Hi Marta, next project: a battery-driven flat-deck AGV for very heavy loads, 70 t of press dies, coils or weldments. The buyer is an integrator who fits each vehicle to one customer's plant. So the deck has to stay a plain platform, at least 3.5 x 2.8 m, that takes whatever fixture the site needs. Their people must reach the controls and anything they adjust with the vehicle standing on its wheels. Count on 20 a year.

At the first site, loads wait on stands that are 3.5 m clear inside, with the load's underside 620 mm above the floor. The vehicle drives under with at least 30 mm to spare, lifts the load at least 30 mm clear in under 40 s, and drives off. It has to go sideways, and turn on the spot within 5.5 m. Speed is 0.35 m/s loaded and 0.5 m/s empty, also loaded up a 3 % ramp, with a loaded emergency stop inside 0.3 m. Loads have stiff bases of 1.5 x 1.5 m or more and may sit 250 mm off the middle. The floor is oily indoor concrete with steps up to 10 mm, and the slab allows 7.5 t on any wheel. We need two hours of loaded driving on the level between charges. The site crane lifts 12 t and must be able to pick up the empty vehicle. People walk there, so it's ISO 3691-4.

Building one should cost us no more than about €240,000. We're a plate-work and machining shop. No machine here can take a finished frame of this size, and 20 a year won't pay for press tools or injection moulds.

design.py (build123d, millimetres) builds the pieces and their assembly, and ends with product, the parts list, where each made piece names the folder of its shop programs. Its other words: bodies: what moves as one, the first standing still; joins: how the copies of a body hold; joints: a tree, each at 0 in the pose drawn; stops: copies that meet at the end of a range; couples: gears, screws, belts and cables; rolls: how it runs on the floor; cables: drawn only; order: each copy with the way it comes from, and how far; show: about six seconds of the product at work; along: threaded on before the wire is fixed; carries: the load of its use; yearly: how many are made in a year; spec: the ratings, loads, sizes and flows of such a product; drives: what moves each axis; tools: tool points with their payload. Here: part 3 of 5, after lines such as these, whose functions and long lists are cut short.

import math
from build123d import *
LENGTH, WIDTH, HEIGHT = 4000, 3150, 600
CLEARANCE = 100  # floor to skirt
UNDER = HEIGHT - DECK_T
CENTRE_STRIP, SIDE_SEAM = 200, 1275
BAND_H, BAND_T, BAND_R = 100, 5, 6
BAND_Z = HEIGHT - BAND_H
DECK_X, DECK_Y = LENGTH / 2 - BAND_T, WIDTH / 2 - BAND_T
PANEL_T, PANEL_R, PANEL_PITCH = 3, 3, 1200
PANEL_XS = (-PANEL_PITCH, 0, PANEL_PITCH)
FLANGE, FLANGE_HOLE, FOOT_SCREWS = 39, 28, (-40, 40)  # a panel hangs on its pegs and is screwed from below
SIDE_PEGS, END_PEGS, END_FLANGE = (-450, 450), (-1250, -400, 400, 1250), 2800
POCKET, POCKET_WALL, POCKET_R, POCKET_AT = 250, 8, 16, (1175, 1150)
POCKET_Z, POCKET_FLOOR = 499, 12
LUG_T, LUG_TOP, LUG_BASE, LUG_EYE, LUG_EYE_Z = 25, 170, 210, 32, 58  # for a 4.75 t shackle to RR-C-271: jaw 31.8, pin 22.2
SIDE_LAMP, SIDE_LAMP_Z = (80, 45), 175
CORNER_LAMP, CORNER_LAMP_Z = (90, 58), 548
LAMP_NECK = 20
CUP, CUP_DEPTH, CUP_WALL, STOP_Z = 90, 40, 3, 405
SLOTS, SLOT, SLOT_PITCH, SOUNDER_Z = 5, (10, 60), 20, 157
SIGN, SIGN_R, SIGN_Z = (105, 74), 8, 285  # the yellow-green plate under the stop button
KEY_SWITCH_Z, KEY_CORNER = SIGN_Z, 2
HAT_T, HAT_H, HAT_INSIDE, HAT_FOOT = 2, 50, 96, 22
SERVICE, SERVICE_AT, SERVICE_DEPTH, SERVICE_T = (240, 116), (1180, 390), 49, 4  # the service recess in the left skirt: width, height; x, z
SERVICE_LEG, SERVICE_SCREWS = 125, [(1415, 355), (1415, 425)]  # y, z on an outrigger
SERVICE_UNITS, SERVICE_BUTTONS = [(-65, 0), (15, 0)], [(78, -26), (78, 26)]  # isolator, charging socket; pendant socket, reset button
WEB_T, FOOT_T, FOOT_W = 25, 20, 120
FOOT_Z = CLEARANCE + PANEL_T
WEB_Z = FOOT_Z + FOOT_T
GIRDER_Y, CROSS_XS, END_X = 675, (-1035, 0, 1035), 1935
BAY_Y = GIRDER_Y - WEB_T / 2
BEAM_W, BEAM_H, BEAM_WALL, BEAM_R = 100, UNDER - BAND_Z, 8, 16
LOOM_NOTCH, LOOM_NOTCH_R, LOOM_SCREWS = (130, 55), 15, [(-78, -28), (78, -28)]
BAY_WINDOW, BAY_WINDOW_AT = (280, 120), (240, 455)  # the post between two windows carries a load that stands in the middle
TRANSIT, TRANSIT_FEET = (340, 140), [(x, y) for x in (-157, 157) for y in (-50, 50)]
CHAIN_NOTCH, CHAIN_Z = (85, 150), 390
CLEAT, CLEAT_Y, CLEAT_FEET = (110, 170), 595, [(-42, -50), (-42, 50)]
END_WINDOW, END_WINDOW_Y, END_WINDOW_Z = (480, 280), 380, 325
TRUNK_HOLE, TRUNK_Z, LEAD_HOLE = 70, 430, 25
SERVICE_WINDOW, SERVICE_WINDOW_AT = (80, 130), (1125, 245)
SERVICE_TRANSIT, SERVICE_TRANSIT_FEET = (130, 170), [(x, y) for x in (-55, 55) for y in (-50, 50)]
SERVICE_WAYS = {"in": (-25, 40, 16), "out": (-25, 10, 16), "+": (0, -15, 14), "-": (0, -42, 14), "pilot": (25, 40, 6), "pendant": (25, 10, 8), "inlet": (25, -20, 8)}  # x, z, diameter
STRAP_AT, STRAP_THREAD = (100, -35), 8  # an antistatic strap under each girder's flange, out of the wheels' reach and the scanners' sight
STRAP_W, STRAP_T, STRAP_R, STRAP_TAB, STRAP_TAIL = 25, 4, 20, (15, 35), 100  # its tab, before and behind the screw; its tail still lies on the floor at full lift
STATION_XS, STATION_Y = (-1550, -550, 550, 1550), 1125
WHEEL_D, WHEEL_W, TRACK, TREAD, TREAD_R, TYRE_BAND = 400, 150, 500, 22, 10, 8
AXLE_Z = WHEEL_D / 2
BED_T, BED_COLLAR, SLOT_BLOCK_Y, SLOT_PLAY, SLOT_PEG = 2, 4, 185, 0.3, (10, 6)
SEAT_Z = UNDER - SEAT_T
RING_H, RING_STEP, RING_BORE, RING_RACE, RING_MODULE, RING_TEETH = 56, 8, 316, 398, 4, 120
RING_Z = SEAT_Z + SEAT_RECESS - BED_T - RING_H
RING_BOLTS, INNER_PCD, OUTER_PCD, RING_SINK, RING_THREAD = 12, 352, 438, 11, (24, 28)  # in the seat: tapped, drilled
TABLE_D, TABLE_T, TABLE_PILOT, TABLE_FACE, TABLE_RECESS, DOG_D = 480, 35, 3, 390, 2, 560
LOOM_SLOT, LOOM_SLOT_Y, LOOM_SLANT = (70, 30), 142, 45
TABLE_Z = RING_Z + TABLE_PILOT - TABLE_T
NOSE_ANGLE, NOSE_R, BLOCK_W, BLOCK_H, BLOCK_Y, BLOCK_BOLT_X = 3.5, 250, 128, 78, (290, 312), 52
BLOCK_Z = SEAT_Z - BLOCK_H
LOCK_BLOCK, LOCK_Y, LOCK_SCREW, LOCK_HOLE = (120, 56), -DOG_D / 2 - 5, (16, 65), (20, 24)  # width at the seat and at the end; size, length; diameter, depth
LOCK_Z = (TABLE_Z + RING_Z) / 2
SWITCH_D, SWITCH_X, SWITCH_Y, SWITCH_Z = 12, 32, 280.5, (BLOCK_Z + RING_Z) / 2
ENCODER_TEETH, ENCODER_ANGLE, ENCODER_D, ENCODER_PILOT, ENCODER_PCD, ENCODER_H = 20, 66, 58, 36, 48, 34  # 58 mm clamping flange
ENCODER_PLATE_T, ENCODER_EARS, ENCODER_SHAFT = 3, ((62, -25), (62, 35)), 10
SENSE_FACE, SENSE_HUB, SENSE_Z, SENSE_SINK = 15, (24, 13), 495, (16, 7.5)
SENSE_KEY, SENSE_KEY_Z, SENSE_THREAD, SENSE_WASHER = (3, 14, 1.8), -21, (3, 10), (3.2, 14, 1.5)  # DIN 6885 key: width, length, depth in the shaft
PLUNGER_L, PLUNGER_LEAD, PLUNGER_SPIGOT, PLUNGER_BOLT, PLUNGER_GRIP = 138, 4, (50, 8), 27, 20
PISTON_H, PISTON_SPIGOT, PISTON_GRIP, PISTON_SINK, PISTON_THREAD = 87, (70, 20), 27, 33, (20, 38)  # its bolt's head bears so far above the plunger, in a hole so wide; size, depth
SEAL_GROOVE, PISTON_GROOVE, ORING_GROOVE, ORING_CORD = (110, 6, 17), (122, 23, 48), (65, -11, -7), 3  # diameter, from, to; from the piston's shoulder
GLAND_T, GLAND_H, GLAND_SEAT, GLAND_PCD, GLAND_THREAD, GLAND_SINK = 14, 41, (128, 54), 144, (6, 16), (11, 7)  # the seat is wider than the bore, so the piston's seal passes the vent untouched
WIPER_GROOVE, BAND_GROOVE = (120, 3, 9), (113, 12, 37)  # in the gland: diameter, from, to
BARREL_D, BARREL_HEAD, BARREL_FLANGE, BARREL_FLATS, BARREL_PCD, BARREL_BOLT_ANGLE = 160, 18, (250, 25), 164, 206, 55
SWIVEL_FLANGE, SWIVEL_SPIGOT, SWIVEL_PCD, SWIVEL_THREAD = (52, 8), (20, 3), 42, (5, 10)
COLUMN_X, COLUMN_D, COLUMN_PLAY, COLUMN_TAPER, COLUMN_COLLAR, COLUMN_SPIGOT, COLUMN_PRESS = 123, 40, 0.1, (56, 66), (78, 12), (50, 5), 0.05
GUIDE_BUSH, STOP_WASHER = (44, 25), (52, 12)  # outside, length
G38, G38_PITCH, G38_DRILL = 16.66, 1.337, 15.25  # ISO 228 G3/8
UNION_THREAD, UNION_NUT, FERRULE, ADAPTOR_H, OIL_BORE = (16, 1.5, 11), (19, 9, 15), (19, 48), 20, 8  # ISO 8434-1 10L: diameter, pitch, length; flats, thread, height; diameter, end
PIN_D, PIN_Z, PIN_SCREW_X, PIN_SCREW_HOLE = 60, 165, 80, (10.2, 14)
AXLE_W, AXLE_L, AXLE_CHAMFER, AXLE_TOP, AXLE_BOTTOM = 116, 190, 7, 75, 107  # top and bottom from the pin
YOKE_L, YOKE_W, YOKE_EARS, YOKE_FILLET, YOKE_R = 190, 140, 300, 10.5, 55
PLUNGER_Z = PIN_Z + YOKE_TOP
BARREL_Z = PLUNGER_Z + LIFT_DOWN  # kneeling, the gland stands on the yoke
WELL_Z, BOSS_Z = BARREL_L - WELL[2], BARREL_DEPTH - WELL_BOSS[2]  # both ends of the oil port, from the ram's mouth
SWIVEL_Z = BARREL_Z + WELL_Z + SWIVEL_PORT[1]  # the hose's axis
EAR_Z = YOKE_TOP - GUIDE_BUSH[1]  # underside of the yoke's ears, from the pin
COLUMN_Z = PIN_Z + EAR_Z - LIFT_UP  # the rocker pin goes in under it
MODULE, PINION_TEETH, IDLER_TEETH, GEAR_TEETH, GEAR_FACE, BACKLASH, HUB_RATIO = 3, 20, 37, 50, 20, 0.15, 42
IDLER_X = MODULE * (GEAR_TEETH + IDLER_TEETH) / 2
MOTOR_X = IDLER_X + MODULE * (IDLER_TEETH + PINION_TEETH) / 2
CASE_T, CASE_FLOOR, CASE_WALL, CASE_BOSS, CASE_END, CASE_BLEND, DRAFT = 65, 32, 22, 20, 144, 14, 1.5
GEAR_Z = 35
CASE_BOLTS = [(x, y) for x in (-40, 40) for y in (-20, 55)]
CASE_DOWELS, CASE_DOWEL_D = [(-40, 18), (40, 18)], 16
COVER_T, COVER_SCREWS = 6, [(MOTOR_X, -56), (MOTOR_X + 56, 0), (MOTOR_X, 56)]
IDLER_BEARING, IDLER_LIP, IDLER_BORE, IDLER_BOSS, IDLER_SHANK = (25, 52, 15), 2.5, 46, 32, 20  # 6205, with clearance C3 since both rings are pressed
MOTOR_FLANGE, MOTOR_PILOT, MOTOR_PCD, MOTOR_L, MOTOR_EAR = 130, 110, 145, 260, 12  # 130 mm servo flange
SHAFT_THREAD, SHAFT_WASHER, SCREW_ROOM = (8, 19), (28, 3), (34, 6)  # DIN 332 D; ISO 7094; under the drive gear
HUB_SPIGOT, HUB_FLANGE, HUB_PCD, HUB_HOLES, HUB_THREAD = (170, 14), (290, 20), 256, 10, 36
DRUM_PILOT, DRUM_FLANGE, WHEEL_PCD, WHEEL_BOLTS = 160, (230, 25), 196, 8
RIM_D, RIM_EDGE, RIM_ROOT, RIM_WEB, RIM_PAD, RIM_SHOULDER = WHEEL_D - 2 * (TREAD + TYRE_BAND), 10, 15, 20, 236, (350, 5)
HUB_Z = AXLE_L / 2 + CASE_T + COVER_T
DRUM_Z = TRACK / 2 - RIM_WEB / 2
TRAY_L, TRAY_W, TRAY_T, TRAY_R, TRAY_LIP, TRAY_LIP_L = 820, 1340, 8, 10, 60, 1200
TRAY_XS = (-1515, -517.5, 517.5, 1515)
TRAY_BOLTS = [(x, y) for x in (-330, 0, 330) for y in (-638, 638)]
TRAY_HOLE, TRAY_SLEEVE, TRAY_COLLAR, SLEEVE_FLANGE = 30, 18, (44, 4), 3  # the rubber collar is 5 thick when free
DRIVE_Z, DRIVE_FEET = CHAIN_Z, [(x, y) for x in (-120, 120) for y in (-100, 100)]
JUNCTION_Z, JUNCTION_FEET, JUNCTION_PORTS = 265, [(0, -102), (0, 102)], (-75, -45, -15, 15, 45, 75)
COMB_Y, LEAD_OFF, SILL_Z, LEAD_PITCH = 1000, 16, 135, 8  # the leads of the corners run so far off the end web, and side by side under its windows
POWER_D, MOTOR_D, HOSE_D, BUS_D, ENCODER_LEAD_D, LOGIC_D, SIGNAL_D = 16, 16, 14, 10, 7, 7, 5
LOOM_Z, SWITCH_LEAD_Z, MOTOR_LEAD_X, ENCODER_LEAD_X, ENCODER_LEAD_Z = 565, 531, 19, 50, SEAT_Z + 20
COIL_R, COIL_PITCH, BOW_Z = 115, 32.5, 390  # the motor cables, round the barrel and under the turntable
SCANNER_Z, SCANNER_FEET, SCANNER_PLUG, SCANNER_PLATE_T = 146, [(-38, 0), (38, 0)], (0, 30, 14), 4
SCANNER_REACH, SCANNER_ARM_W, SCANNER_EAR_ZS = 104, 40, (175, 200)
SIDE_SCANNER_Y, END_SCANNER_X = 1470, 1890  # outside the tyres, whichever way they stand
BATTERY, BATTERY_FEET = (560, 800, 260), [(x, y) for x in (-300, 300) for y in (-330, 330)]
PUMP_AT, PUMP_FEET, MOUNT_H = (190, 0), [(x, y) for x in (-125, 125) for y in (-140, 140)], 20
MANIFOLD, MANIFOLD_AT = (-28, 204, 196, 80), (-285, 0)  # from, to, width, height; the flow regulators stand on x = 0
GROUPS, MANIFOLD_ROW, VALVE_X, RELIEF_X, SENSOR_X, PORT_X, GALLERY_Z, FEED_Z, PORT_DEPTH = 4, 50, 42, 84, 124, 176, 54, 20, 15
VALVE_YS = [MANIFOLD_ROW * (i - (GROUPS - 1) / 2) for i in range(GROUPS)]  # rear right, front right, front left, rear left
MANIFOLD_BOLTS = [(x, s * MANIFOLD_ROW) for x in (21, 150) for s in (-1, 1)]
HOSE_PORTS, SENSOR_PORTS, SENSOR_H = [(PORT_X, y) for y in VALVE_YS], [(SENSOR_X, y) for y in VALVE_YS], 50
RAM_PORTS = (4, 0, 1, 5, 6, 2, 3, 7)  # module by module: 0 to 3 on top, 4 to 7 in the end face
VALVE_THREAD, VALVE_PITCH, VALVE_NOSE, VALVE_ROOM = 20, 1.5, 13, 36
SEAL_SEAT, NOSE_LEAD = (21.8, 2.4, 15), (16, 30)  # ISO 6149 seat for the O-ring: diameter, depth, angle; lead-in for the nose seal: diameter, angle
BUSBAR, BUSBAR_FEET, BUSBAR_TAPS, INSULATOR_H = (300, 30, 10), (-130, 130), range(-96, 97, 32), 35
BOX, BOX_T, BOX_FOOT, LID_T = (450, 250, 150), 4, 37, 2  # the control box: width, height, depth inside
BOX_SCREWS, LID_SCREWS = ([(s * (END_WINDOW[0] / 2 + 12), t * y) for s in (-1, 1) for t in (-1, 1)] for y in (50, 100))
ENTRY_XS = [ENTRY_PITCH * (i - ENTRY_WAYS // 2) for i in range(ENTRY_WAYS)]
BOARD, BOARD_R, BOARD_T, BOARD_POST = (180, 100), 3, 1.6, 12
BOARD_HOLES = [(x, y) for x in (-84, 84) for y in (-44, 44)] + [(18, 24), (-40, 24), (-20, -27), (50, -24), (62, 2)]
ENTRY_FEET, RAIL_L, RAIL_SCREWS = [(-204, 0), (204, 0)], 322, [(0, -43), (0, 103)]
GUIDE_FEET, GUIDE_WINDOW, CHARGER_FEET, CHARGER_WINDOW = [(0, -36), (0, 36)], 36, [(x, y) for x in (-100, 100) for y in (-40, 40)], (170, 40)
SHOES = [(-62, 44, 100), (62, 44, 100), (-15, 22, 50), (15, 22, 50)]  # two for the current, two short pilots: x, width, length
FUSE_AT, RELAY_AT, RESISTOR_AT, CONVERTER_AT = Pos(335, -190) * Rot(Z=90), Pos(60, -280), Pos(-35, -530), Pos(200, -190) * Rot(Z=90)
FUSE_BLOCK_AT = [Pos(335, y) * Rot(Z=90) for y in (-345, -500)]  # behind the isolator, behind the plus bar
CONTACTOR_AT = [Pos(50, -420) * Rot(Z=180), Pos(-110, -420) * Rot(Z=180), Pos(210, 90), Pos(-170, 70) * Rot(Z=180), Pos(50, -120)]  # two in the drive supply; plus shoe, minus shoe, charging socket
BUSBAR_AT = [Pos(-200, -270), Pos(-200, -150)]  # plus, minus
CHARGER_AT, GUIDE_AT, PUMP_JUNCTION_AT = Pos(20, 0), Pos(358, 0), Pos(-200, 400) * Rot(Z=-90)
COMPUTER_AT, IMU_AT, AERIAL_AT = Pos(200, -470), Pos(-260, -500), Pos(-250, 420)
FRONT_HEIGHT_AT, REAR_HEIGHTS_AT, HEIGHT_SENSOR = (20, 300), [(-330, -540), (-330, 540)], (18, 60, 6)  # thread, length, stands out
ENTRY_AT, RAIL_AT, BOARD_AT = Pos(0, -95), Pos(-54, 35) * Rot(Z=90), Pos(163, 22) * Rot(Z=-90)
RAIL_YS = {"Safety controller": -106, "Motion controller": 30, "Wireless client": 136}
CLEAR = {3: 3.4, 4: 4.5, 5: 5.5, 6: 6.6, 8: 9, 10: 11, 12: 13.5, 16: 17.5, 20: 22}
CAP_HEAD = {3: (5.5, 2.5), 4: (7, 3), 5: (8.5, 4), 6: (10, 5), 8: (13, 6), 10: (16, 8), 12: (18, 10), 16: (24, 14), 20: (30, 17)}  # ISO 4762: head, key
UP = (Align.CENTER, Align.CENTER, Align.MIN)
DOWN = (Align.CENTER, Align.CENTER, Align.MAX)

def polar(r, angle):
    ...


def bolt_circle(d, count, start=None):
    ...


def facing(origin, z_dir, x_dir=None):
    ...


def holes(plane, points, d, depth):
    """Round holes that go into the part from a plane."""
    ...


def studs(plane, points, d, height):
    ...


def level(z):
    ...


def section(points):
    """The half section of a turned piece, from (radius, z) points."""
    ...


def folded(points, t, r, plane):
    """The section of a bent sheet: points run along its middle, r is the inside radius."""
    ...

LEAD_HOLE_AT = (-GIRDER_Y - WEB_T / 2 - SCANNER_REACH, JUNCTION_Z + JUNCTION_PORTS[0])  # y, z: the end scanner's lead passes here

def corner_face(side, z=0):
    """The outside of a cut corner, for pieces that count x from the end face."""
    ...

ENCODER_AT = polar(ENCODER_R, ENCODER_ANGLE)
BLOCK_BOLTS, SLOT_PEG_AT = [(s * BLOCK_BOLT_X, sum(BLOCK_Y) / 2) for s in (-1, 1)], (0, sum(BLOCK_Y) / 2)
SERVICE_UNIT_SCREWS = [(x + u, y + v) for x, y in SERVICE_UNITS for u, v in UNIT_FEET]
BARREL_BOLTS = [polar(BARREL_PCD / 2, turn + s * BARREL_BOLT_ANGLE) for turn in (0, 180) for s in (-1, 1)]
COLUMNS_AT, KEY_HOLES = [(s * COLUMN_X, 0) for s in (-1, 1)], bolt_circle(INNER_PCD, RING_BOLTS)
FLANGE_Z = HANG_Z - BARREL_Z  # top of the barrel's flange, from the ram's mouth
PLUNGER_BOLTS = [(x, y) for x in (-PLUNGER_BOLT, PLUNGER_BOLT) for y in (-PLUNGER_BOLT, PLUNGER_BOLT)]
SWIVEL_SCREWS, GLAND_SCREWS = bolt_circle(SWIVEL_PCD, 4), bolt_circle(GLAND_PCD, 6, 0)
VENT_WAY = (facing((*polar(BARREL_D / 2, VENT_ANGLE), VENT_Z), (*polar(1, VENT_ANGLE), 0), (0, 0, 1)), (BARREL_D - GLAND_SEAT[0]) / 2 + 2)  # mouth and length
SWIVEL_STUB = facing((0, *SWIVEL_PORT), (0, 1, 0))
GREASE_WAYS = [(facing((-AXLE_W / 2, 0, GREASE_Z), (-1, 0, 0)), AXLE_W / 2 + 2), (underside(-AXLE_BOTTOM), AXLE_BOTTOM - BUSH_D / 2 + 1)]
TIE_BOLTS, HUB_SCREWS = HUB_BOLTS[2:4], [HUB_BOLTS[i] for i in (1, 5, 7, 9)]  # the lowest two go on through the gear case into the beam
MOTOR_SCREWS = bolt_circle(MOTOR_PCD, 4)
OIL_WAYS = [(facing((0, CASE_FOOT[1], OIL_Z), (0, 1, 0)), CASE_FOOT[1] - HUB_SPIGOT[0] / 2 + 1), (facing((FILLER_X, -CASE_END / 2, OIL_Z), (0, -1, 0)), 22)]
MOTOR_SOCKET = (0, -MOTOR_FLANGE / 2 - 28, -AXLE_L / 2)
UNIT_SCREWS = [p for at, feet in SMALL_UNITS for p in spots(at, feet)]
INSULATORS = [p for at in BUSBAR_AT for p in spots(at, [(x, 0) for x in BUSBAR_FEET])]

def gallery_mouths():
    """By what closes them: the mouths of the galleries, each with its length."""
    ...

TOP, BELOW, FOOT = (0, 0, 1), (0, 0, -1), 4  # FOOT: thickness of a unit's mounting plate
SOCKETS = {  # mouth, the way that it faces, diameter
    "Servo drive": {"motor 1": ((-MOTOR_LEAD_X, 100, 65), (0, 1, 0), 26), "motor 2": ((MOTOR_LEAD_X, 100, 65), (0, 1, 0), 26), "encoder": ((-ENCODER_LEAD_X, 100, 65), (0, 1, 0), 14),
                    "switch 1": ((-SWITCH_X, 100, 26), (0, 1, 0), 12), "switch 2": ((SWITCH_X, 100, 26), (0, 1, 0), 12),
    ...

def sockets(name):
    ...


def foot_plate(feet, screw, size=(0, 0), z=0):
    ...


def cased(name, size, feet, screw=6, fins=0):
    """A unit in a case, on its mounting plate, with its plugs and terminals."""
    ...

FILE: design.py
def transit(size, feet, ways, screw=6):
    """A split plate whose inserts grip what passes: (x, y, diameter). Ways that aren't used are plugged."""
    with BuildPart() as p:
        Box(*size, FOOT, align=UP)
        Box(size[0] - 40, size[1] - 10, 12, align=UP)
        holes(level(FOOT), feet, CLEAR[screw], FOOT)
        for x, y, d in ways:
            holes(level(12), [(x, y)], d + 0.2, 12)
    return p.part


def make_bay_transit():
    return transit(TRANSIT, TRANSIT_FEET, crossings(BAY_WINDOW_AT, TRANSIT[0]))


def make_chain_cleat():
    return transit(CLEAT, CLEAT_FEET, crossings((CLEAT_Y, CHAIN_Z), CLEAT[0]))


def make_service_transit():
    return transit(SERVICE_TRANSIT, SERVICE_TRANSIT_FEET, SERVICE_WAYS.values())


def grommet(hole, bore, length):
    """Split, and squeezed into its hole up to its collar at z = 0."""
    with BuildPart() as p:
        revolve(section([(bore / 2, -length), (hole / 2 + 0.3, -length), (hole / 2 + 0.3, 0), (hole / 2 + 3, 0), (hole / 2 + 3, 2), (bore / 2, 2)]), Axis.Z)
    return p.part


def make_floor_camera():
    """Stands on a tray and looks down through it."""
    with BuildPart() as p:
        add(cased("Floor camera", (50, 56, 50), GUIDE_FEET))
        Cylinder(GUIDE_WINDOW / 2 - 1, TRAY_T - 1, align=DOWN)
    return p.part


def make_height_sensor():
    """M18 x 1 barrel; its window is z = 0."""
    d, length, _ = HEIGHT_SENSOR
    with BuildPart() as p:
        revolve(section([(0, 0), (d / 2 - 0.5, 0), (d / 2, 0.5), (d / 2, length), (6, length), (6, length + 12), (0, length + 12)]), Axis.Z)
    return p.part


def make_charging_contact():
    """Copper shoes on an insulating base, with their studs through the tray. The dock bridges the two pilots last and leaves them first."""
    with BuildPart() as p:
        foot_plate(CHARGER_FEET, 6, z=-TRAY_T - FOOT)
        for x, w, length in SHOES:
            with BuildSketch(Plane.XZ):
                with Locations((x, -TRAY_T - FOOT - 6)):
                    Trapezoid(w, 12, 60, rotation=180)
            extrude(amount=length / 2, both=True)
        for (x, y, z), _, d in SOCKETS["Charging contact"].values():
            studs(level(-TRAY_T), [(x, y)], d, TRAY_T + z)
    return p.part


def make_power_unit():
    """Motor, pump block with check, relief and lowering valves, and tank, in a row along Y."""
    with BuildPart() as p:
        foot_plate(PUMP_FEET, 8)
        with Locations((0, -75, 0)):
            Box(150, 90, 195, align=UP)
        with BuildSketch(Plane.XZ.offset(30)):
            with Locations((0, 105)):
                RectangleRounded(200, 200, 25)
        extrude(amount=-430)
        studs(Plane.XZ.offset(120), [(0, 110)], 170, 280)
        with Locations((0, -285, 185)):
            Box(80, 160, 38, align=UP)
        studs(level(205), [(0, 330)], 45, 30)  # filler and breather
        sockets("Power unit")
    return p.part


def spacer(flats, h, thread, stud, round_=False):
    """A stud below and a tapped hole above."""
    with BuildPart() as p:
        with BuildSketch():
            Circle(flats / 2) if round_ else RegularPolygon(flats / 2, 6, major_radius=False)
        extrude(amount=h)
        Cylinder(thread / 2, stud, align=DOWN)
        holes(level(h), [(0, 0)], thread, 0.6 * h)
    return p.part


def cartridge(top):
    """M20 x 1.5, with one port in its nose and one in its side; top is the half section of what stands above its hexagon."""
    # Its O-ring and its nose seal are drawn as squeezed, in one with it
    with BuildPart() as p:
        revolve(section([(0, -48), (VALVE_NOSE / 2 - 0.02, -48), (VALVE_NOSE / 2 - 0.02, -34), (8, -34), (8, -12), (VALVE_THREAD / 2, -12),
                         (VALVE_THREAD / 2, -SEAL_SEAT[1]), (SEAL_SEAT[0] / 2, 0), (9, 0), *top, (0, top[-1][1])]), Axis.Z)
        with BuildSketch():
            RegularPolygon(12, 6, major_radius=False)
        extrude(amount=10)
    return p.part


def make_lift_valve():
    """Its coil, and on it the knob that opens it by hand."""
    return cartridge([(9, 12), (19, 12), (19, 58), (5, 58), (5, 62), (9, 62), (9, 72)])


def make_flow_regulator():
    return cartridge([(9, 22), (4, 22), (4, 32)])


def make_relief_valve():
    return cartridge([(9, 36), (7, 40)])


def make_gallery_plug():
    """DIN 908."""
    with BuildPart() as p:
        Cylinder(G38 / 2, 12, align=DOWN)
        Cylinder(11, 3, align=UP)
        with BuildSketch(level(3)):
            RegularPolygon(4, 6, major_radius=False)
        extrude(amount=-7.5, mode=Mode.SUBTRACT)
    return p.part


def lamp(size, h=4):
    """A flat lens on a threaded neck."""
    with BuildPart() as p:
        with BuildSketch():
            RectangleRounded(*size, 5)
        extrude(amount=h)
        chamfer(p.edges().group_by(Axis.Z)[-1], 1.5)
        Cylinder(LAMP_NECK / 2, 20, align=DOWN)
    return p.part


def make_stop_button():
    with BuildPart() as p:
        with BuildSketch(Plane.XZ) as s:
            Polygon((0, -45), (9.5, -45), (9.5, -18), (11, -18), (11, 0), (15, 0), (15, 10), (10, 10), (10, 17), (20, 19), (20, 29), (0, 31), align=None)
            fillet(s.vertices().group_by(Axis.X)[-1].sort_by(Axis.Y)[-1], 6)
        revolve(axis=Axis.Z)
    return p.part


def make_key_switch():
    with BuildPart() as p:
        revolve(section([(0, -40), (9.5, -40), (9.5, -16), (11, -16), (11, 0), (30, 0), (30, 2), (15, 2), (14, 9), (0, 9)]), Axis.Z)
        with Locations((0, 0, 9)):
            Box(2, 10, 6, align=DOWN, mode=Mode.SUBTRACT)
    return p.part


def make_sounder():
    with BuildPart() as p:
        revolve(section([(0, -12), (11, -12), (11, 0), (42, 0), (42, 20), (38, 20), (12, 10), (0, 14)]), Axis.Z)
    return p.part


def make_scanner():
    """Hangs head down from z = 0 and looks along -Y, with all of its window below the skirt."""
    with BuildPart() as p:
        with BuildSketch():
            RectangleRounded(106, 80, 14)
        extrude(amount=-52)
        revolve(section([(0, -52), (32, -52), (38, -78), (38, -82), (0, -82)]), Axis.Z)
        studs(level(0), [SCANNER_PLUG[:2]], 12, SCANNER_PLUG[2])
        holes(level(0), SCANNER_FEET, 5, 10)
    return p.part


def make_antistatic_strap():
    """Its eye lies under z = 0, and its tail on the floor."""
    ahead, behind = STRAP_TAB
    top, bottom = -STRAP_T / 2, STRAP_T / 2 - FOOT_Z
    with BuildPart() as p:
        extrude(folded([(ahead, top), (-behind, top), (-behind, bottom), (-behind - STRAP_TAIL, bottom)], STRAP_T, STRAP_R, Plane.XZ), STRAP_W / 2, both=True)
        holes(level(0), [(0, 0)], CLEAR[STRAP_THREAD], STRAP_T)
    return p.part


def cap_screw(d, length):
    """ISO 4762."""
    head, key = CAP_HEAD[d]
    with BuildPart() as p:
        revolve(section([(0, -length), (d / 2 - 0.5, -length), (d / 2, 0.5 - length), (d / 2, 0), (head / 2, 0), (head / 2, 0.9 * d), (0.44 * head, d), (0, d)]), Axis.Z)
        with BuildSketch(level(d)):
            RegularPolygon(key / 2, 6, major_radius=False)
        extrude(amount=-0.55 * d, mode=Mode.SUBTRACT)
    return p.part


def button_screw(d, length):
    """ISO 7380."""
    r, h = 0.875 * d, 0.55 * d
    with BuildPart() as p:
        revolve(section([(0, -length), (d / 2 - 0.5, -length), (d / 2, 0.5 - length), (d / 2, 0), (r, 0), (r, 0.15 * h), (0.75 * r, 0.68 * h), (0.42 * r, h), (0, h)]), Axis.Z)
        with BuildSketch(level(h)):
            RegularPolygon(0.3 * d, 6, major_radius=False)
        extrude(amount=-0.6 * h, mode=Mode.SUBTRACT)
    return p.part


def nut(d, flats, h):
    with BuildPart() as p:
        with BuildSketch():
            RegularPolygon(flats / 2, 6, major_radius=False)
            Circle(d / 2, mode=Mode.SUBTRACT)
        extrude(amount=h)
    return p.part


def dowel(d, length):
    with BuildPart() as p:
        Cylinder(d / 2, length, align=UP)
        chamfer(p.edges().filter_by(GeomType.CIRCLE), d / 10)
    return p.part


def set_screw(d, length):
    """ISO 4026; also a DIN 906 plug."""
    with BuildPart() as p:
        Cylinder(d / 2, length, align=DOWN)
        chamfer(p.edges().sort_by(Axis.Z)[0], 0.6)
        with BuildSketch():
            RegularPolygon(d / 4, 6, major_radius=False)
        extrude(amount=-0.5 * d, mode=Mode.SUBTRACT)
    return p.part


# ================================================================ where the copies stand
def each(bases, *places):
    return [base * place for base in bases for place in places]


def standing(points, z):
    return [Pos(x, y, z) for x, y in points]


def hanging(points, z):
    return [Pos(x, y, z) * FLIP for x, y in points]


FLIP, ACROSS = Rot(X=180), Plane.YZ.location
HALVES = [Pos(), Rot(Z=180)]  # the vehicle is the same when turned end for end
STATIONS = each(HALVES, *[Pos(x, -STATION_Y) for x in STATION_XS])
GIRDER_FLANGES = each(HALVES, Pos(0, -GIRDER_Y, FOOT_Z))
POCKETS = [Pos(x * POCKET_AT[0], y * POCKET_AT[1], POCKET_Z) for x in (-1, 1) for y in (-1, 1)]
SIDE_PANELS = each(HALVES, *[facing((x, WIDTH / 2, CLEARANCE), (0, -1, 0)).location for x in PANEL_XS])
SIDE_LAMPS = each(SIDE_PANELS, Pos(Y=SIDE_LAMP_Z - CLEARANCE) * FLIP)
SERVICE_PANEL = 2  # the front one of the left side
SERVICE_PLACE = facing((SERVICE_AT[0], WIDTH / 2 - SERVICE_DEPTH, SERVICE_AT[1]), (0, -1, 0)).location
SERVICE_TRANSITS = each(HALVES, facing((SERVICE_WINDOW_AT[0], BAY_Y, SERVICE_WINDOW_AT[1]), (0, -1, 0)).location)
PENDANT_AT, RESET_AT = each([SERVICE_PLACE], *hanging(SERVICE_BUTTONS, -CUP_WALL))
CORNERS = each(HALVES, *[Pos(X=LENGTH / 2) * corner_face(side).location for side in (-1, 1)])
KEY_SWITCH_AT = CORNERS[KEY_CORNER] * Pos(Y=KEY_SWITCH_Z)
SIGNS = [corner * Pos(Y=SIGN_Z) for c, corner in enumerate(CORNERS) if c != KEY_CORNER]
SWITCHES = [Pos(s * SWITCH_X, SWITCH_Y, SWITCH_Z) * Rot(X=-90) for s in (-1, 1)]
LOCKS = each(STATIONS, Pos(0, LOCK_Y, LOCK_Z) * Rot(X=90))
ENCODERS = each(STATIONS, Pos(*ENCODER_AT, SEAT_Z))

BARRELS, PLUNGERS, PINS = (each(STATIONS, Pos(Z=z)) for z in (BARREL_Z, PLUNGER_Z, PIN_Z))
PISTONS = each(PLUNGERS, Pos(Z=PLUNGER_L))
SWIVELS, SENSE_SHAFTS = each(BARRELS, Pos(Z=WELL_Z)), each(ENCODERS, Rot(Z=ENCODER_ANGLE))
AXLES = each(STATIONS, *each(HALVES, Pos(Z=AXLE_Z) * Rot(X=-90)))
CASES, HUBS, WHEELS = (each(AXLES, Pos(Z=z)) for z in (AXLE_L / 2, HUB_Z, TRACK / 2))
IDLERS, MOTORS = each(CASES, Pos(IDLER_X, 0, GEAR_Z)), each(CASES, Pos(X=MOTOR_X))
GEAR_TURN = Rot(Z=180 / GEAR_TEETH)  # a tooth of the drive gear stands in a gap of the idler
DRIVES = each(STATIONS, facing((0, STATION_Y - BAY_Y, DRIVE_Z), (0, 1, 0), (-1, 0, 0)).location)
TRAYS = [Pos(x, 0, FOOT_Z) for x in TRAY_XS]
CONTROL, PUMP, MANIFOLD_PLACE = TRAYS[3], TRAYS[0] * Pos(*PUMP_AT, MOUNT_H), TRAYS[0] * Pos(MANIFOLD_AT)
JUNCTIONS = [*each(HALVES, Pos(END_X + WEB_T, 0, JUNCTION_Z) * ACROSS), TRAYS[0] * PUMP_JUNCTION_AT]
COMBS = each(HALVES, *[Pos(END_X + WEB_T, s * COMB_Y, JUNCTION_Z) * ACROSS for s in (-1, 1)])
GUIDES = [CONTROL * GUIDE_AT, TRAYS[0] * Rot(Z=180) * GUIDE_AT]
HEIGHT_SENSORS = each([CONTROL * Pos(FRONT_HEIGHT_AT), *each(TRAYS[:1], *standing(REAR_HEIGHTS_AT, 0))], Pos(Z=-TRAY_T - HEIGHT_SENSOR[2]))
WEB_FACES = each(HALVES, *[Pos(X=x + WEB_T / 2) * ACROSS for x in CROSS_XS])
COLUMNS = each(STATIONS, *standing(COLUMNS_AT, COLUMN_Z))
SIDE_SCANNER, END_SCANNER = Pos(-WEB_T / 2 - SCANNER_REACH, SIDE_SCANNER_Y, SCANNER_Z), Pos(END_SCANNER_X, LEAD_HOLE_AT[0], SCANNER_Z)
SCANNERS, SCANNER_BRACKETS = (each(HALVES, SIDE_SCANNER * Rot(Z=180), END_SCANNER * Rot(Z=turn)) for turn in (90, -90))
MOUTHS = {name: [MANIFOLD_PLACE * plane.location for plane, _ in mouths] for name, mouths in gallery_mouths().items()}
ADAPTORS = each([MANIFOLD_PLACE], *standing(HOSE_PORTS, MANIFOLD[3])) + MOUTHS["ram"] + MOUTHS["pump"]
SHAFT_ENDS = each(CASES, Pos(MOTOR_X, 0, GEAR_Z + GEAR_FACE), Pos(Z=GEAR_Z) * FLIP)
BUSBARS = [CONTROL * at * Pos(Z=INSULATOR_H) for at in BUSBAR_AT]
TERMINALS = [tap for i, tap in enumerate(each(BUSBARS, *standing([(x, 0) for x in BUSBAR_TAPS], BUSBAR[2]))) if i not in (2, 3, 4)]  # three taps of the plus bar are spare
BOX_PLACE = Pos(END_X + WEB_T + BOX_T - BOX[2], END_WINDOW_Y, END_WINDOW_Z) * ACROSS
BOARD_PLACE = BOX_PLACE * BOARD_AT * Pos(Z=BOARD_POST)

PLACES = {
    # frame
    "Main plate": each(HALVES, Pos(0, CENTRE_STRIP / 2, UNDER)),
    "Centre strip": [Pos(Z=UNDER)],
    "Side strip": each(HALVES, Pos(0, SIDE_SEAM, UNDER)),
    "End strip": each(HALVES, Pos(LENGTH / 2, 0, UNDER)),
    "Girder": each(HALVES, Pos(0, -BAY_Y, WEB_Z) * Rot(X=90)),
    "Bay web": [Pos(x - WEB_T / 2, 0, WEB_Z) * ACROSS for x in CROSS_XS],
    "Outrigger": each(HALVES, *[Pos(x - WEB_T / 2, GIRDER_Y + WEB_T / 2, WEB_Z) * ACROSS for x in CROSS_XS]),
    "End web": each(HALVES, Pos(END_X, 0, WEB_Z) * ACROSS),
    "Girder flange": GIRDER_FLANGES,
    "Bay flange": [Pos(x, 0, FOOT_Z) for x in CROSS_XS],
    "Outrigger flange": each(HALVES, *[Pos(x, GIRDER_Y + FOOT_W / 2, FOOT_Z) for x in CROSS_XS]),
    "Side beam": each(HALVES, Pos(0, DECK_Y - BEAM_W / 2, BAND_Z + BEAM_H / 2)),
    "End beam": each(HALVES, Pos(DECK_X - BEAM_W / 2, 0, BAND_Z + BEAM_H / 2) * Rot(Z=-90)),
    "Side band": each(HALVES, Pos(0, -DECK_Y, BAND_Z) * Rot(X=90)),
    "End band": each(HALVES, Pos(LENGTH / 2, 0, BAND_Z)),
    "Pocket wall": POCKETS,
    "Pocket floor": each(POCKETS, Pos(Z=-POCKET_FLOOR)),
    "Lifting lug": each(POCKETS, Pos(Y=LUG_T / 2) * Rot(X=90)),
    "Seat": each(STATIONS, Pos(Z=SEAT_Z)),
    "Ring bed": each(STATIONS, Pos(Z=RING_Z + RING_H)),
    "Slot block": each(STATIONS, Pos(Z=UNDER)),
    "Lock block": LOCKS,
    "Lock screw": each(LOCKS, Pos(Z=LOCK_SCREW[1] - 1)),
    "Lock nut": each(LOCKS, Pos(Z=WEB_T)),
    "Antistatic strap": each(GIRDER_FLANGES, Pos(STRAP_AT)),
    "Strap screw": each(GIRDER_FLANGES, *hanging([STRAP_AT], -STRAP_T)),
    # skirt
    "Side panel": [place for n, place in enumerate(SIDE_PANELS) if n != SERVICE_PANEL],
    "Service panel": [SIDE_PANELS[SERVICE_PANEL]],
    "Front panel": [Pos(LENGTH / 2, 0, CLEARANCE)],
    "Rear panel": [HALVES[1] * Pos(LENGTH / 2, 0, CLEARANCE)],
    "Corner bracket": each(CORNERS, Pos(0, STOP_Z, -PANEL_T), Pos(0, SOUNDER_Z, -PANEL_T)),
    "Stop cup": each(CORNERS, Pos(0, STOP_Z)),
    "Stop button": each(CORNERS, Pos(0, STOP_Z, CUP_WALL - CUP_DEPTH)),
    "Stop sign": SIGNS,
    "Sounder": each(CORNERS, Pos(0, SOUNDER_Z, -CUP_DEPTH)),
    "Key switch": [KEY_SWITCH_AT],
    "Button nut": [*each(CORNERS, *[Pos(0, z, -CUP_DEPTH - HAT_T - 6) for z in (STOP_Z, SOUNDER_Z)]), KEY_SWITCH_AT * Pos(Z=-PANEL_T - 6), *each([SERVICE_PLACE], *standing(SERVICE_BUTTONS, SERVICE_T))],
    "Side lamp": SIDE_LAMPS,
    "Corner lamp": each(CORNERS, Pos(0, CORNER_LAMP_Z)),
    "Lamp nut": [*each(SIDE_LAMPS, Pos(Z=-PANEL_T - 10)), *each(CORNERS, Pos(0, CORNER_LAMP_Z, -BAND_T - 10)), CONTROL * AERIAL_AT],
    "Panel peg": each(HALVES, *hanging([(x + u, WIDTH / 2 - FLANGE_HOLE) for x in PANEL_XS for u in SIDE_PEGS] + [(LENGTH / 2 - FLANGE_HOLE, y) for y in END_PEGS], BAND_Z)),
    "Foot screw": each(HALVES, *hanging([p for u in FOOT_SCREWS for p in [(x + u, WIDTH / 2 - FLANGE_HOLE) for x in CROSS_XS] + [(LENGTH / 2 - FLANGE_HOLE, s * GIRDER_Y + u) for s in (-1, 1)]], CLEARANCE)),
    # service recess
    "Service bracket": [SERVICE_PLACE],
    "Service bracket screw": [Pos(CROSS_XS[2] + WEB_T / 2 + SERVICE_T, y, z) * ACROSS for y, z in SERVICE_SCREWS],
    "Service cup": [SERVICE_PLACE],
    "Isolator": [SERVICE_PLACE * Pos(*SERVICE_UNITS[0], SERVICE_T)],
    "Charging socket": [SERVICE_PLACE * Pos(*SERVICE_UNITS[1], SERVICE_T)],
    "Service screw": each([SERVICE_PLACE], *hanging(SERVICE_UNIT_SCREWS, -CUP_WALL)),
    "Pendant socket": [PENDANT_AT],
    "Reset button": [RESET_AT],
    "Service transit": SERVICE_TRANSITS,
    "Service transit screw": each(SERVICE_TRANSITS, *standing(SERVICE_TRANSIT_FEET, FOOT)),
    # swivel
    "Ring inner": each(STATIONS, Pos(Z=RING_Z)),
    "Ring outer": each(STATIONS, Pos(Z=RING_Z)),
    "Ring bolt": each(STATIONS, *hanging(bolt_circle(INNER_PCD, RING_BOLTS), RING_Z + RING_STEP + RING_SINK)),
    "Turntable": each(STATIONS, Pos(Z=TABLE_Z)),
    "Turntable bolt": each(STATIONS, *hanging(bolt_circle(OUTER_PCD, RING_BOLTS), TABLE_Z)),
    "Turntable grommet": each(STATIONS, *each(HALVES, Pos(0, LOOM_SLOT_Y, TABLE_Z + TABLE_T))),
    "Stop block": each(STATIONS, Pos(Z=BLOCK_Z)),
    "Block bolt": each(STATIONS, *hanging(BLOCK_BOLTS, BLOCK_Z)),
    "Limit switch": each(STATIONS, *SWITCHES),
    "Switch nut": each(STATIONS, *each(SWITCHES, Pos(Z=BLOCK_Y[1] - SWITCH_Y))),
    "Encoder plate": each(ENCODERS, Pos(Z=-ENCODER_PLATE_T)),
    "Encoder plate screw": each(ENCODERS, *hanging(ENCODER_EARS, -ENCODER_PLATE_T)),
    "Encoder": ENCODERS,
    "Encoder shaft": SENSE_SHAFTS,
    "Encoder screw": each(ENCODERS, *hanging(bolt_circle(ENCODER_PCD, 3), -ENCODER_PLATE_T)),
    "Encoder key": each(SENSE_SHAFTS, Pos(Z=SENSE_KEY_Z)),
    "Encoder pinion": each(SENSE_SHAFTS, Pos(Z=SENSE_Z - SEAT_Z)),
    "Pinion washer": each(SENSE_SHAFTS, Pos(Z=SENSE_Z + SENSE_SINK[1] - SEAT_Z) * FLIP),
    "Pinion screw": each(SENSE_SHAFTS, Pos(Z=SENSE_Z + SENSE_SINK[1] - SENSE_WASHER[2] - SEAT_Z) * FLIP),
    # lift
    "Barrel": BARRELS,
    "Barrel bolt": each(BARRELS, *hanging(BARREL_BOLTS, FLANGE_Z - BARREL_FLANGE[1])),
    "Burst valve": each(SWIVELS, Pos(Z=-SWIVEL_SPIGOT[1] - 2)),
    "Oil swivel": SWIVELS,
    "Swivel head": SWIVELS,
    "Swivel screw": each(SWIVELS, *standing(SWIVEL_SCREWS, SWIVEL_FLANGE[1])),
    "Ram breather": each(BARRELS, VENT_WAY[0].location),
    "Gland": BARRELS,
    "Gland screw": each(BARRELS, *hanging(GLAND_SCREWS, GLAND_SINK[1])),
    "Wiper": each(BARRELS, Pos(Z=WIPER_GROOVE[1])),
    "Guide band": each(BARRELS, Pos(Z=BAND_GROOVE[1] + 0.1)),
    "Guide column": COLUMNS,
    "Stop washer": each(COLUMNS, Pos(Z=-STOP_WASHER[1])),
    "Column bolt": each(COLUMNS, Pos(Z=-STOP_WASHER[1]) * FLIP),
    "Plunger": PLUNGERS,
    "Piston": PISTONS,
    "Piston seal": each(PISTONS, Pos(Z=SEAL_GROOVE[1])),
    "Piston band": each(PISTONS, Pos(Z=PISTON_GROOVE[1] + 0.1)),
    "Spigot O-ring": each(PISTONS, Pos(Z=sum(ORING_GROOVE[1:]) / 2)),
    "Piston bolt": each(PISTONS, Pos(Z=PISTON_GRIP)),
    "Yoke": PINS,
    "Guide bush": each(PINS, *standing(COLUMNS_AT, EAR_Z)),
    "Plunger bolt": each(PLUNGERS, *hanging(PLUNGER_BOLTS, -PLUNGER_GRIP)),
    "Rocker pin": each(PINS, ACROSS),
    "Pin screw": each(PINS, *hanging([(PIN_SCREW_X, 0)], -YOKE_R)),
    # rocker and wheel drives
    "Axle beam": PINS,
    "Rocker bush": each(PINS, *each(HALVES, ACROSS * Pos(Z=AXLE_W / 2))),
    "Grease nipple": each(PINS, GREASE_WAYS[0][0].location),
    "Grease plug": each(PINS, GREASE_WAYS[1][0].location),
    "Case dowel": each(CASES, *standing(CASE_DOWELS, -22)),
    "Gear case": CASES,
    "Drain plug": each(CASES, OIL_WAYS[0][0].location * Pos(Z=-1)),
    "Breather": each(CASES, OIL_WAYS[1][0].location),
    "Case bolt": each(CASES, *standing(CASE_BOLTS, CASE_FLOOR - 17)),
    "Idler pin": each(IDLERS, Pos(Z=IDLER_LIP + IDLER_BEARING[2])),
    "Bearing inner": each(IDLERS, Pos(Z=IDLER_LIP)),
    "Bearing outer": each(IDLERS, Pos(Z=IDLER_LIP)),
    "Idler": each(IDLERS, Rot(Z=180)),
    "Idler circlip": each(IDLERS, Pos(Z=IDLER_LIP + IDLER_BEARING[2] + 0.05)),
    "Motor": MOTORS,
    "Motor rotor": MOTORS,
    "Motor screw": each(MOTORS, *hanging(MOTOR_SCREWS, -MOTOR_EAR)),
    "Pinion key": each(MOTORS, Pos(Z=GEAR_Z + GEAR_FACE / 2 - 2)),
    "Pinion": each(MOTORS, Pos(Z=GEAR_Z)),
    "Gear cover": each(CASES, Pos(Z=CASE_T)),
    "Cover screw": each(CASES, *standing(COVER_SCREWS, CASE_T + COVER_T)),
    "Hub spindle": HUBS,
    "Hub drum": each(AXLES, Pos(Z=DRUM_Z)),
    "Hub input": each(HUBS, GEAR_TURN),
    "Gear key": each(CASES, GEAR_TURN * Pos(Z=GEAR_Z + GEAR_FACE / 2)),
    "Drive gear": each(CASES, GEAR_TURN * Pos(Z=GEAR_Z)),
    "Shaft washer": SHAFT_ENDS,
    "Shaft screw": each(SHAFT_ENDS, Pos(Z=SHAFT_WASHER[1])),
    "Hub bolt": each(HUBS, *standing(HUB_SCREWS, HUB_FLANGE[1])),
    "Tie bolt": each(HUBS, *standing(TIE_BOLTS, HUB_FLANGE[1])),
    "Rim": WHEELS,
    "Tyre band": WHEELS,
    "Tread": WHEELS,
    "Wheel bolt": each(WHEELS, *standing(bolt_circle(WHEEL_PCD, WHEEL_BOLTS), RIM_WEB / 2)),
    # drives, junction boxes and scanners
    "Servo drive": DRIVES,
    "Drive screw": each(DRIVES, *standing(DRIVE_FEET, FOOT)),
    "Junction box": JUNCTIONS,
    "Junction screw": each(JUNCTIONS, *standing(JUNCTION_FEET, FOOT)),
    "Cable comb": COMBS,
    "Comb screw": each(COMBS, *standing(JUNCTION_FEET, FOOT)),
    "Loom grommet": each(DRIVES, Pos(Y=UNDER - DRIVE_Z)),
    "Grommet screw": each(DRIVES, *standing([(x, y + UNDER - DRIVE_Z) for x, y in LOOM_SCREWS], FOOT)),
    "Bay transit": each(WEB_FACES, Pos(BAY_WINDOW_AT)),
    "Chain cleat": each(WEB_FACES, Pos(CLEAT_Y, CHAIN_Z)),
    "Transit screw": each(WEB_FACES, *each([Pos(BAY_WINDOW_AT)], *standing(TRANSIT_FEET, FOOT)), *each([Pos(CLEAT_Y, CHAIN_Z)], *standing(CLEAT_FEET, FOOT))),
    "Trunk grommet": each(HALVES, Pos(END_X + WEB_T, 0, TRUNK_Z) * ACROSS),
    "Lead grommet": each(HALVES, Pos(END_X + WEB_T, *LEAD_HOLE_AT) * ACROSS),
    "Scanner bracket": SCANNER_BRACKETS,
    "Bracket screw": each(SCANNER_BRACKETS, *[Pos(SCANNER_PLATE_T - SCANNER_REACH, 0, z - SCANNER_Z) * ACROSS for z in SCANNER_EAR_ZS]),
    "Scanner": SCANNERS,
    "Scanner screw": each(SCANNERS, *standing(SCANNER_FEET, SCANNER_PLATE_T)),
    # battery bays
    "Battery tray": TRAYS[1:3],
    "Tray bush": each(TRAYS, *standing(TRAY_BOLTS, -TRAY_T)),
    "Tray sleeve": each(TRAYS, *standing(TRAY_BOLTS, -TRAY_T - TRAY_COLLAR[1])),
    "Tray screw": each(TRAYS, *hanging(TRAY_BOLTS, -TRAY_T - TRAY_COLLAR[1] - SLEEVE_FLANGE)),
    "Battery": TRAYS[1:3],
    "Battery screw": each(TRAYS[1:3], *standing(BATTERY_FEET, FOOT)),
    # pump bay
    "Pump tray": TRAYS[:1],
    "Rubber mount": each([TRAYS[0] * Pos(PUMP_AT)], *standing(PUMP_FEET, 0)),
    "Power unit": [PUMP],
    "Pump screw": each([PUMP], *standing(PUMP_FEET, FOOT)),
    "Manifold": [MANIFOLD_PLACE],
    "Manifold washer": each([MANIFOLD_PLACE], *standing(MANIFOLD_BOLTS, MANIFOLD[3])),
    "Manifold bolt": each([MANIFOLD_PLACE], *standing(MANIFOLD_BOLTS, MANIFOLD[3] + 1.6)),
    "Flow regulator": each([MANIFOLD_PLACE], *standing([(0, y) for y in VALVE_YS], MANIFOLD[3])),
    "Lift valve": each([MANIFOLD_PLACE], *standing([(VALVE_X, y) for y in VALVE_YS], MANIFOLD[3])),
    "Relief valve": each([MANIFOLD_PLACE], *standing([(RELIEF_X, y) for y in VALVE_YS], MANIFOLD[3])),
    "Gallery plug": MOUTHS["plug"],
    "Pressure sensor": each([MANIFOLD_PLACE], *standing(SENSOR_PORTS, MANIFOLD[3])),
    "Port adaptor": ADAPTORS,
    "Hose fitting": each(SWIVELS, SWIVEL_STUB.location) + each(ADAPTORS, Pos(Z=ADAPTOR_H)),
    "Floor camera": GUIDES,
    "Camera screw": each(GUIDES, *standing(GUIDE_FEET, FOOT)),
    "Height sensor": HEIGHT_SENSORS,
    "Sensor nut": each(HEIGHT_SENSORS, Pos(Z=HEIGHT_SENSOR[2] - 4), Pos(Z=HEIGHT_SENSOR[2] + TRAY_T)),
    # control bay
    "Control tray": [CONTROL],
    "Main fuse": [CONTROL * FUSE_AT],
    "Fuse block": each([CONTROL], *FUSE_BLOCK_AT),
    "Brake relay": [CONTROL * RELAY_AT],
    "Contactor": each([CONTROL], *CONTACTOR_AT),
    "Precharge unit": [CONTROL * RESISTOR_AT],
    "Converter": [CONTROL * CONVERTER_AT],
    "Insulator": each([CONTROL], *standing(INSULATORS, 0)),
    "Busbar": BUSBARS,
    "Busbar screw": each(BUSBARS, *standing([(x, 0) for x in BUSBAR_FEET], BUSBAR[2])),
    "Cable lug": TERMINALS,
    "Terminal screw": each(TERMINALS, Pos(Z=2)),
    "Charging contact": [CONTROL * CHARGER_AT],
    "Contact screw": each([CONTROL * CHARGER_AT], *hanging(CHARGER_FEET, -TRAY_T - FOOT)),
    "Navigation computer": [CONTROL * COMPUTER_AT],
    "Inertial unit": [CONTROL * IMU_AT],
    "Unit screw": each([CONTROL], *standing(UNIT_SCREWS, FOOT)),
    "Aerial": [CONTROL * AERIAL_AT * Pos(Z=-TRAY_T) * FLIP],
    # control box
    "Control box": [BOX_PLACE],
    "Box screw": each([BOX_PLACE], *standing(BOX_SCREWS, BOX[2])),
    "Cable entry": [BOX_PLACE * ENTRY_AT],
    "Entry screw": each([BOX_PLACE * ENTRY_AT], *standing(ENTRY_FEET, FOOT)),
    "Rail": [BOX_PLACE * RAIL_AT],
    "Rail screw": each([BOX_PLACE * RAIL_AT], *standing(RAIL_SCREWS, 1)),
    "Safety controller": [BOX_PLACE * RAIL_AT * Pos(Y=RAIL_YS["Safety controller"])],
    "Motion controller": [BOX_PLACE * RAIL_AT * Pos(Y=RAIL_YS["Motion controller"])],
    "Wireless client": [BOX_PLACE * RAIL_AT * Pos(Y=RAIL_YS["Wireless client"])],
    "Board post": each([BOX_PLACE * BOARD_AT], *standing(BOARD_HOLES, 0)),
    "IO board": [BOARD_PLACE],
    "Board screw": each([BOARD_PLACE], *standing(BOARD_HOLES, BOARD_T)),
    "Control lid": [BOX_PLACE * Pos(Z=BOX[2])],
    "Lid screw": each([BOX_PLACE], *standing(LID_SCREWS, BOX[2] + LID_T)),
}


def placed(name, piece):
    return [place * piece for place in PLACES[name]]


def xyz(vector):
    return [round(v, 3) for v in vector]


def point(place, p=(0, 0, 0)):
    return xyz((place * Pos(p)).position)


def way(place, direction=TOP):
    return xyz((place * Pos(direction)).position - place.position)


# ================================================================ cables and hoses
HOSE_Z, BAY_Z, TRUNK_X = 495, 440, END_X + WEB_T + LEAD_OFF
RED, BLACK_LEAD, GREY_LEAD, ORANGE_LEAD, YELLOW_LEAD, VIOLET_LEAD = "red rubber", "black rubber", "grey rubber", "orange rubber", "yellow rubber", "#5a3c8c rubber"


def rounded(points, d):
    """Straight runs on the frame, with a bend of three and a half diameters at each corner."""
    path = [Vector(p) for p in points]
    path = [p for p, before in zip(path, [None, *path]) if before is None or (p - before).length > 0.5]
    ways = [(b - a).normalized() for a, b in zip(path, path[1:])]
    stations = [(path[0], ways[0])]
    for corner, a, b in zip(path[1:], ways, ways[1:]):
        back = 3.5 * d * math.tan(math.radians(a.get_angle(b)) / 2)
        stations += [(corner - a * back, a), (corner + b * back, b)] * (back > 0.1)
    stations.append((path[-1], ways[-1]))
    return [["frame", xyz(p), xyz(w)] for (p, w), (q, _) in zip(stations, [*stations[1:], (None, None)]) if q is None or (q - p).length > 1]


def cable(points, d, finish=GREY_LEAD, onward=()):
    return {"d": d, "finish": finish, "through": rounded(points, d) + list(onward)}


def end_of(place, p=(0, 0, 0), direction=TOP):
    return Vector(point(place, p)), Vector(way(place, direction))


def plug(name, socket, copy=0):
    return end_of(PLACES[name][copy], *SOCKETS[name][socket][:2])


def height_plug(copy):
    return end_of(HEIGHT_SENSORS[copy], (0, 0, HEIGHT_SENSOR[1] + 12))


def riser(end, z, d):
    """From a plug up to a height."""
    p, out = end
    knee = p + out * (0 if out.Z else 3.7 * d)
    return [p, knee, (knee.X, knee.Y, z)]


def arch(a, b, z, d, finish=GREY_LEAD, via=()):
    return cable([*riser(a, z, d), *[(x, y, z) for x, y in via], *riser(b, z, d)[::-1]], d, finish)


def motor_cable(k, side):
    """Both wind round the barrel like a clock spring of two starts, which opens and closes with the swivel (radius 95 to 145 in a room of 88 to 147).
    Each then slants down through the turntable and hangs in a bow for the stroke."""
    s, table, axle = STATIONS[k], f"turntable {k + 1}", f"axle {k + 1}"
    x, z, bend = side * MOTOR_LEAD_X, LOOM_Z - COIL_PITCH / 2 * (side < 0), 3.5 * MOTOR_D
    first, slot = math.degrees(math.acos((x + bend) / (COIL_R + bend))), -540 - 90 * side
    count, last = round((first - slot) / 80), slot + 125

    def wound(r, angle, higher=SWIVEL_Z - LOOM_Z):
        u, v = polar(1, angle)
        return (r * u, r * v, z + higher - COIL_PITCH * (90 - angle) / 360), (v, -u, -COIL_PITCH / (2 * math.pi * r))

    coil = [((x, polar(COIL_R + bend, first)[1], z), (0, -1, 0)), *[wound(COIL_R, first + (last - first) * i / count) for i in range(count + 1)], wound(LOOM_SLOT_Y + 4, slot + 26, 3)]
    run, middle = 1 / math.tan(math.radians(LOOM_SLANT)), TABLE_Z + TABLE_T / 2
    bow = [(table, (run * (middle - h), LOOM_SLOT_Y, h), (run, 0, -1)) for h in (TABLE_Z + TABLE_T + 2, BOW_Z + 20)]
    bow += [(table, (COLUMN_X - 15, LOOM_SLOT_Y, BOW_Z), (1, 0, 0)), (axle, (MOTOR_X, bend, BOW_Z), (0, -1, 0)), *[(axle, (MOTOR_X, 0, h), BELOW) for h in (BOW_Z - bend, AXLE_Z - MOTOR_SOCKET[1])]]
    onward = [("frame" if 2 * i < len(coil) else table, p, w) for i, (p, w) in enumerate(coil)] + [(body, (side * p[0], side * p[1], p[2]), (side * w[0], side * w[1], w[2])) for body, p, w in bow]
    lead = [point(s, (x, y, h)) for y, h in ((420, LOOM_Z), (340, z), (SLOT_BLOCK_Y, z))]
    return cable([*riser(plug("Servo drive", "motor 1" if side > 0 else "motor 2", k), LOOM_Z, MOTOR_D), *lead], MOTOR_D, ORANGE_LEAD,
                 [[body, point(s, p), way(s, Vector(w).normalized())] for body, p, w in onward])


def module_cables(k):
    s, out = STATIONS[k], []
    for n, side in ((1, 1), (2, -1)):
        lead = [point(s, (side * SWITCH_X, y, z)) for y, z in ((375, SWITCH_LEAD_Z), (375, SWITCH_Z), (SWITCH_Y + 58, SWITCH_Z))]
        out += [motor_cable(k, side), cable([*riser(plug("Servo drive", f"switch {n}", k), SWITCH_LEAD_Z, SIGNAL_D), *lead], SIGNAL_D)]
    lead = [point(s, (x, y, ENCODER_LEAD_Z)) for x, y in ((ENCODER_LEAD_X, 410), (ENCODER_AT[0], 340), (ENCODER_AT[0], ENCODER_AT[1] + 46))]
    return [*out, cable([*riser(plug("Servo drive", "encoder", k), ENCODER_LEAD_Z, ENCODER_LEAD_D), *lead], ENCODER_LEAD_D, VIOLET_LEAD)]


def hoses():
    """Four groups carry the frame, each the two modules of one corner."""
    ends, lanes, out = [end_of(place, (0, 0, FERRULE[1])) for place in PLACES["Hose fitting"]], (None, 220, 200, 180, 180, 200, 220, None), []
    for s, (start, _), port, lane in zip(STATIONS, ends, RAM_PORTS, lanes):
        z = HOSE_Z if lane else HOSE_Z + 35  # the two that begin in the pump bay pass over the others
        drop = riser(ends[len(STATIONS) + port], z, HOSE_D)[::-1]
        (x, y, _), run = drop[0], [point(s, (0, v, h)) for v, h in ((600, SWIVEL_Z), (700, z), (STATION_Y - (lane or 300), z))]
        out.append(cable([start, *run, *[(x + 80 * (abs(y) < MANIFOLD_ROW), run[-1][1], z)] * bool(lane), *drop], HOSE_D, BLACK_LEAD))
    return [*out, *[arch(plug("Power unit", port), end, 400, HOSE_D, BLACK_LEAD) for port, end in zip(("oil", "tank"), ends[-2:])]]


def from_service(name, end, y):
    """From the back of the service recess along the outrigger, through the girder and on to y in the control bay."""
    (p, _), (u, v, _) = end, SERVICE_WAYS[name]
    x, z = SERVICE_WINDOW_AT[0] + u, SERVICE_WINDOW_AT[1] + v
    return [p, (p.X, p.Y - 35, p.Z), (x, 1280, p.Z), (x, 900, z), (x, y, z)]

def service_lead(name, end, target, finish, y=None, z=None):
    """It turns off at y, or level with its terminal, and climbs to z."""
    run, d = from_service(name, end, target[0].Y if y is None else y), SERVICE_WAYS[name][2]
    _, y, low = run[-1]
    return cable([*run, (target[0].X, y, z or low), *riser(target, z or low, d)[::-1]], d, finish)


def feed(pole, side, tap, d, finish, y=None):
    """From the front drive of one side: forward, across to y and back to its terminal."""
    (p, _), (q, _) = plug("Servo drive", (pole, side), 3 if side < 0 else 4), tap
    x, y = p.X + 3.9 * d, q.Y if y is None else y
    return cable([p, (x, p.Y, p.Z), (x, y, p.Z), (q.X, y, p.Z), (q.X, q.Y, p.Z), q], d, finish)


def power_cables():
    """What comes from the frame lies loose in an L or a U, so that a tray comes down with its leads on: a pack by 400, the control tray by 250."""
    plus, minus = ([end_of(bar, (x, 0, BUSBAR[2] + 10)) for x in BUSBAR_TAPS] for bar in BUSBARS)
    live, bar, shoe, converter = (lambda i: plug("Fuse block", i, 0)), (lambda i: plug("Fuse block", i, 1)), (lambda pole: plug("Charging contact", pole)), (lambda name: plug("Converter", name))
    into, out_of = ([plug("Contactor", side, n) for n in range(len(CONTACTOR_AT))] for side in ("in", "out"))
    (rear_plus, rear_minus), (front_plus, front_minus) = ([plug("Battery", pole, n) for pole in "+-"] for n in (0, 1))
    return [arch(rear_plus, front_minus, BAY_Z, POWER_D, RED, [(end[0].X, -130) for end in (rear_plus, front_minus)]), arch(rear_minus, minus[0], BAY_Z, POWER_D, BLACK_LEAD, [(rear_minus[0].X, -310), (1340, -310), (1340, -30), (minus[0][0].X, -30)]),
            cable([*riser(front_plus, BAY_Z, POWER_D), (front_plus[0].X, -130, BAY_Z), (1100, -130, BAY_Z), (1190, -360, 350), (1480, -360, 350), (1520, -220, 300), *riser(plug("Main fuse", "in"), 300, POWER_D)[::-1]], POWER_D, RED),
            service_lead("in", plug("Isolator", "in"), plug("Main fuse", "out"), RED, -40), service_lead("out", plug("Isolator", "out"), live("in"), RED),
            arch(live("on"), into[0], 305, POWER_D, RED), arch(out_of[0], into[1], 250, POWER_D, RED), arch(out_of[1], plus[0], 280, POWER_D, RED),
            arch(plus[1], bar("in"), 315, POWER_D, RED, [(plus[1][0].X, -480)]), arch(live(0), plug("Precharge unit", "in"), 245, SIGNAL_D, RED, [(1740, -480)]), arch(plug("Precharge unit", "out"), bar(1), 200, SIGNAL_D, RED),
            arch(live(2), converter("+"), 215, 8, RED), arch(converter("-"), minus[4], 220, 8, BLACK_LEAD, [(1700, -70), (1400, -110)]), arch(converter("brakes"), plug("Brake relay", "24 V"), 250, 8, RED, [(1670, -220)]),
            arch(shoe("+"), into[2], 245, 14, RED), arch(out_of[2], live(1), 315, 14, RED, [(1830, -140)]), arch(shoe("-"), into[3], 240, 14, BLACK_LEAD), arch(out_of[3], minus[3], 315, 14, BLACK_LEAD),
            service_lead("+", plug("Charging socket", "+"), into[4], RED, -5, 310), arch(out_of[4], live(3), 240, 14, RED, [(1780, -130)]), service_lead("-", plug("Charging socket", "-"), minus[2], BLACK_LEAD, -40, 210),
            service_lead("inlet", end_of(PENDANT_AT, (-3, 4.5, -40), BELOW), converter("inlet"), RED, 95, 230),
            arch(bar(0), plug("Power unit", "+"), 468, 14, RED, [(1700, -340)]), arch(minus[1], plug("Power unit", "-"), 468, 14, BLACK_LEAD, [(1400, minus[1][0].Y), (1400, -280)]),
            feed("+", -1, plus[6], POWER_D, RED), feed("+", 1, plus[5], POWER_D, RED, 60), feed("-", -1, minus[6], POWER_D, BLACK_LEAD), feed("-", 1, minus[5], POWER_D, BLACK_LEAD, 60),
            feed("safe", -1, plug("Brake relay", "near"), BUS_D, YELLOW_LEAD), feed("safe", 1, plug("Brake relay", "far"), BUS_D, YELLOW_LEAD, 60), feed("logic", -1, converter("near"), LOGIC_D, RED, -225), feed("logic", 1, converter("far"), LOGIC_D, RED)]


def chain_cables():
    lines = (("+", POWER_D, RED), ("-", POWER_D, BLACK_LEAD), ("safe", BUS_D, YELLOW_LEAD), ("bus", BUS_D, VIOLET_LEAD), ("logic", LOGIC_D, RED))
    return [cable([plug("Servo drive", (pole, -1), k)[0], plug("Servo drive", (pole, 1), k + 1)[0]], d, finish) for k in range(len(STATIONS)) if (k + 1) % len(STATION_XS) for pole, d, finish in lines]


def entering(i, start, drop, target, front, d, finish=GREY_LEAD):
    """Down behind the control box at x = drop, through grommet i, and at x = front across to its plug."""
    (_, y, z), high, (p, _) = point(BOX_PLACE * ENTRY_AT, (ENTRY_XS[i], 0, 0)), Vector(start[-1]).Z, target
    slant = 100 * (high - z < 7 * d)
    return cable([*start, (drop - slant, y, high), (drop, y, z), (front, y, z), (front, p.Y, p.Z), p], d, finish)


def from_tray(i, end, z, drop, target, front, d=SIGNAL_D, finish=GREY_LEAD):
    return entering(i, [*riser(end, z, d), (drop, end[0].Y, z)], drop, target, front, d, finish)


def in_box(a, b, front, d):
    (p, _), (q, _) = a, b
    return cable([p, (front, p.Y, p.Z), (front, q.Y, q.Z), q], d)
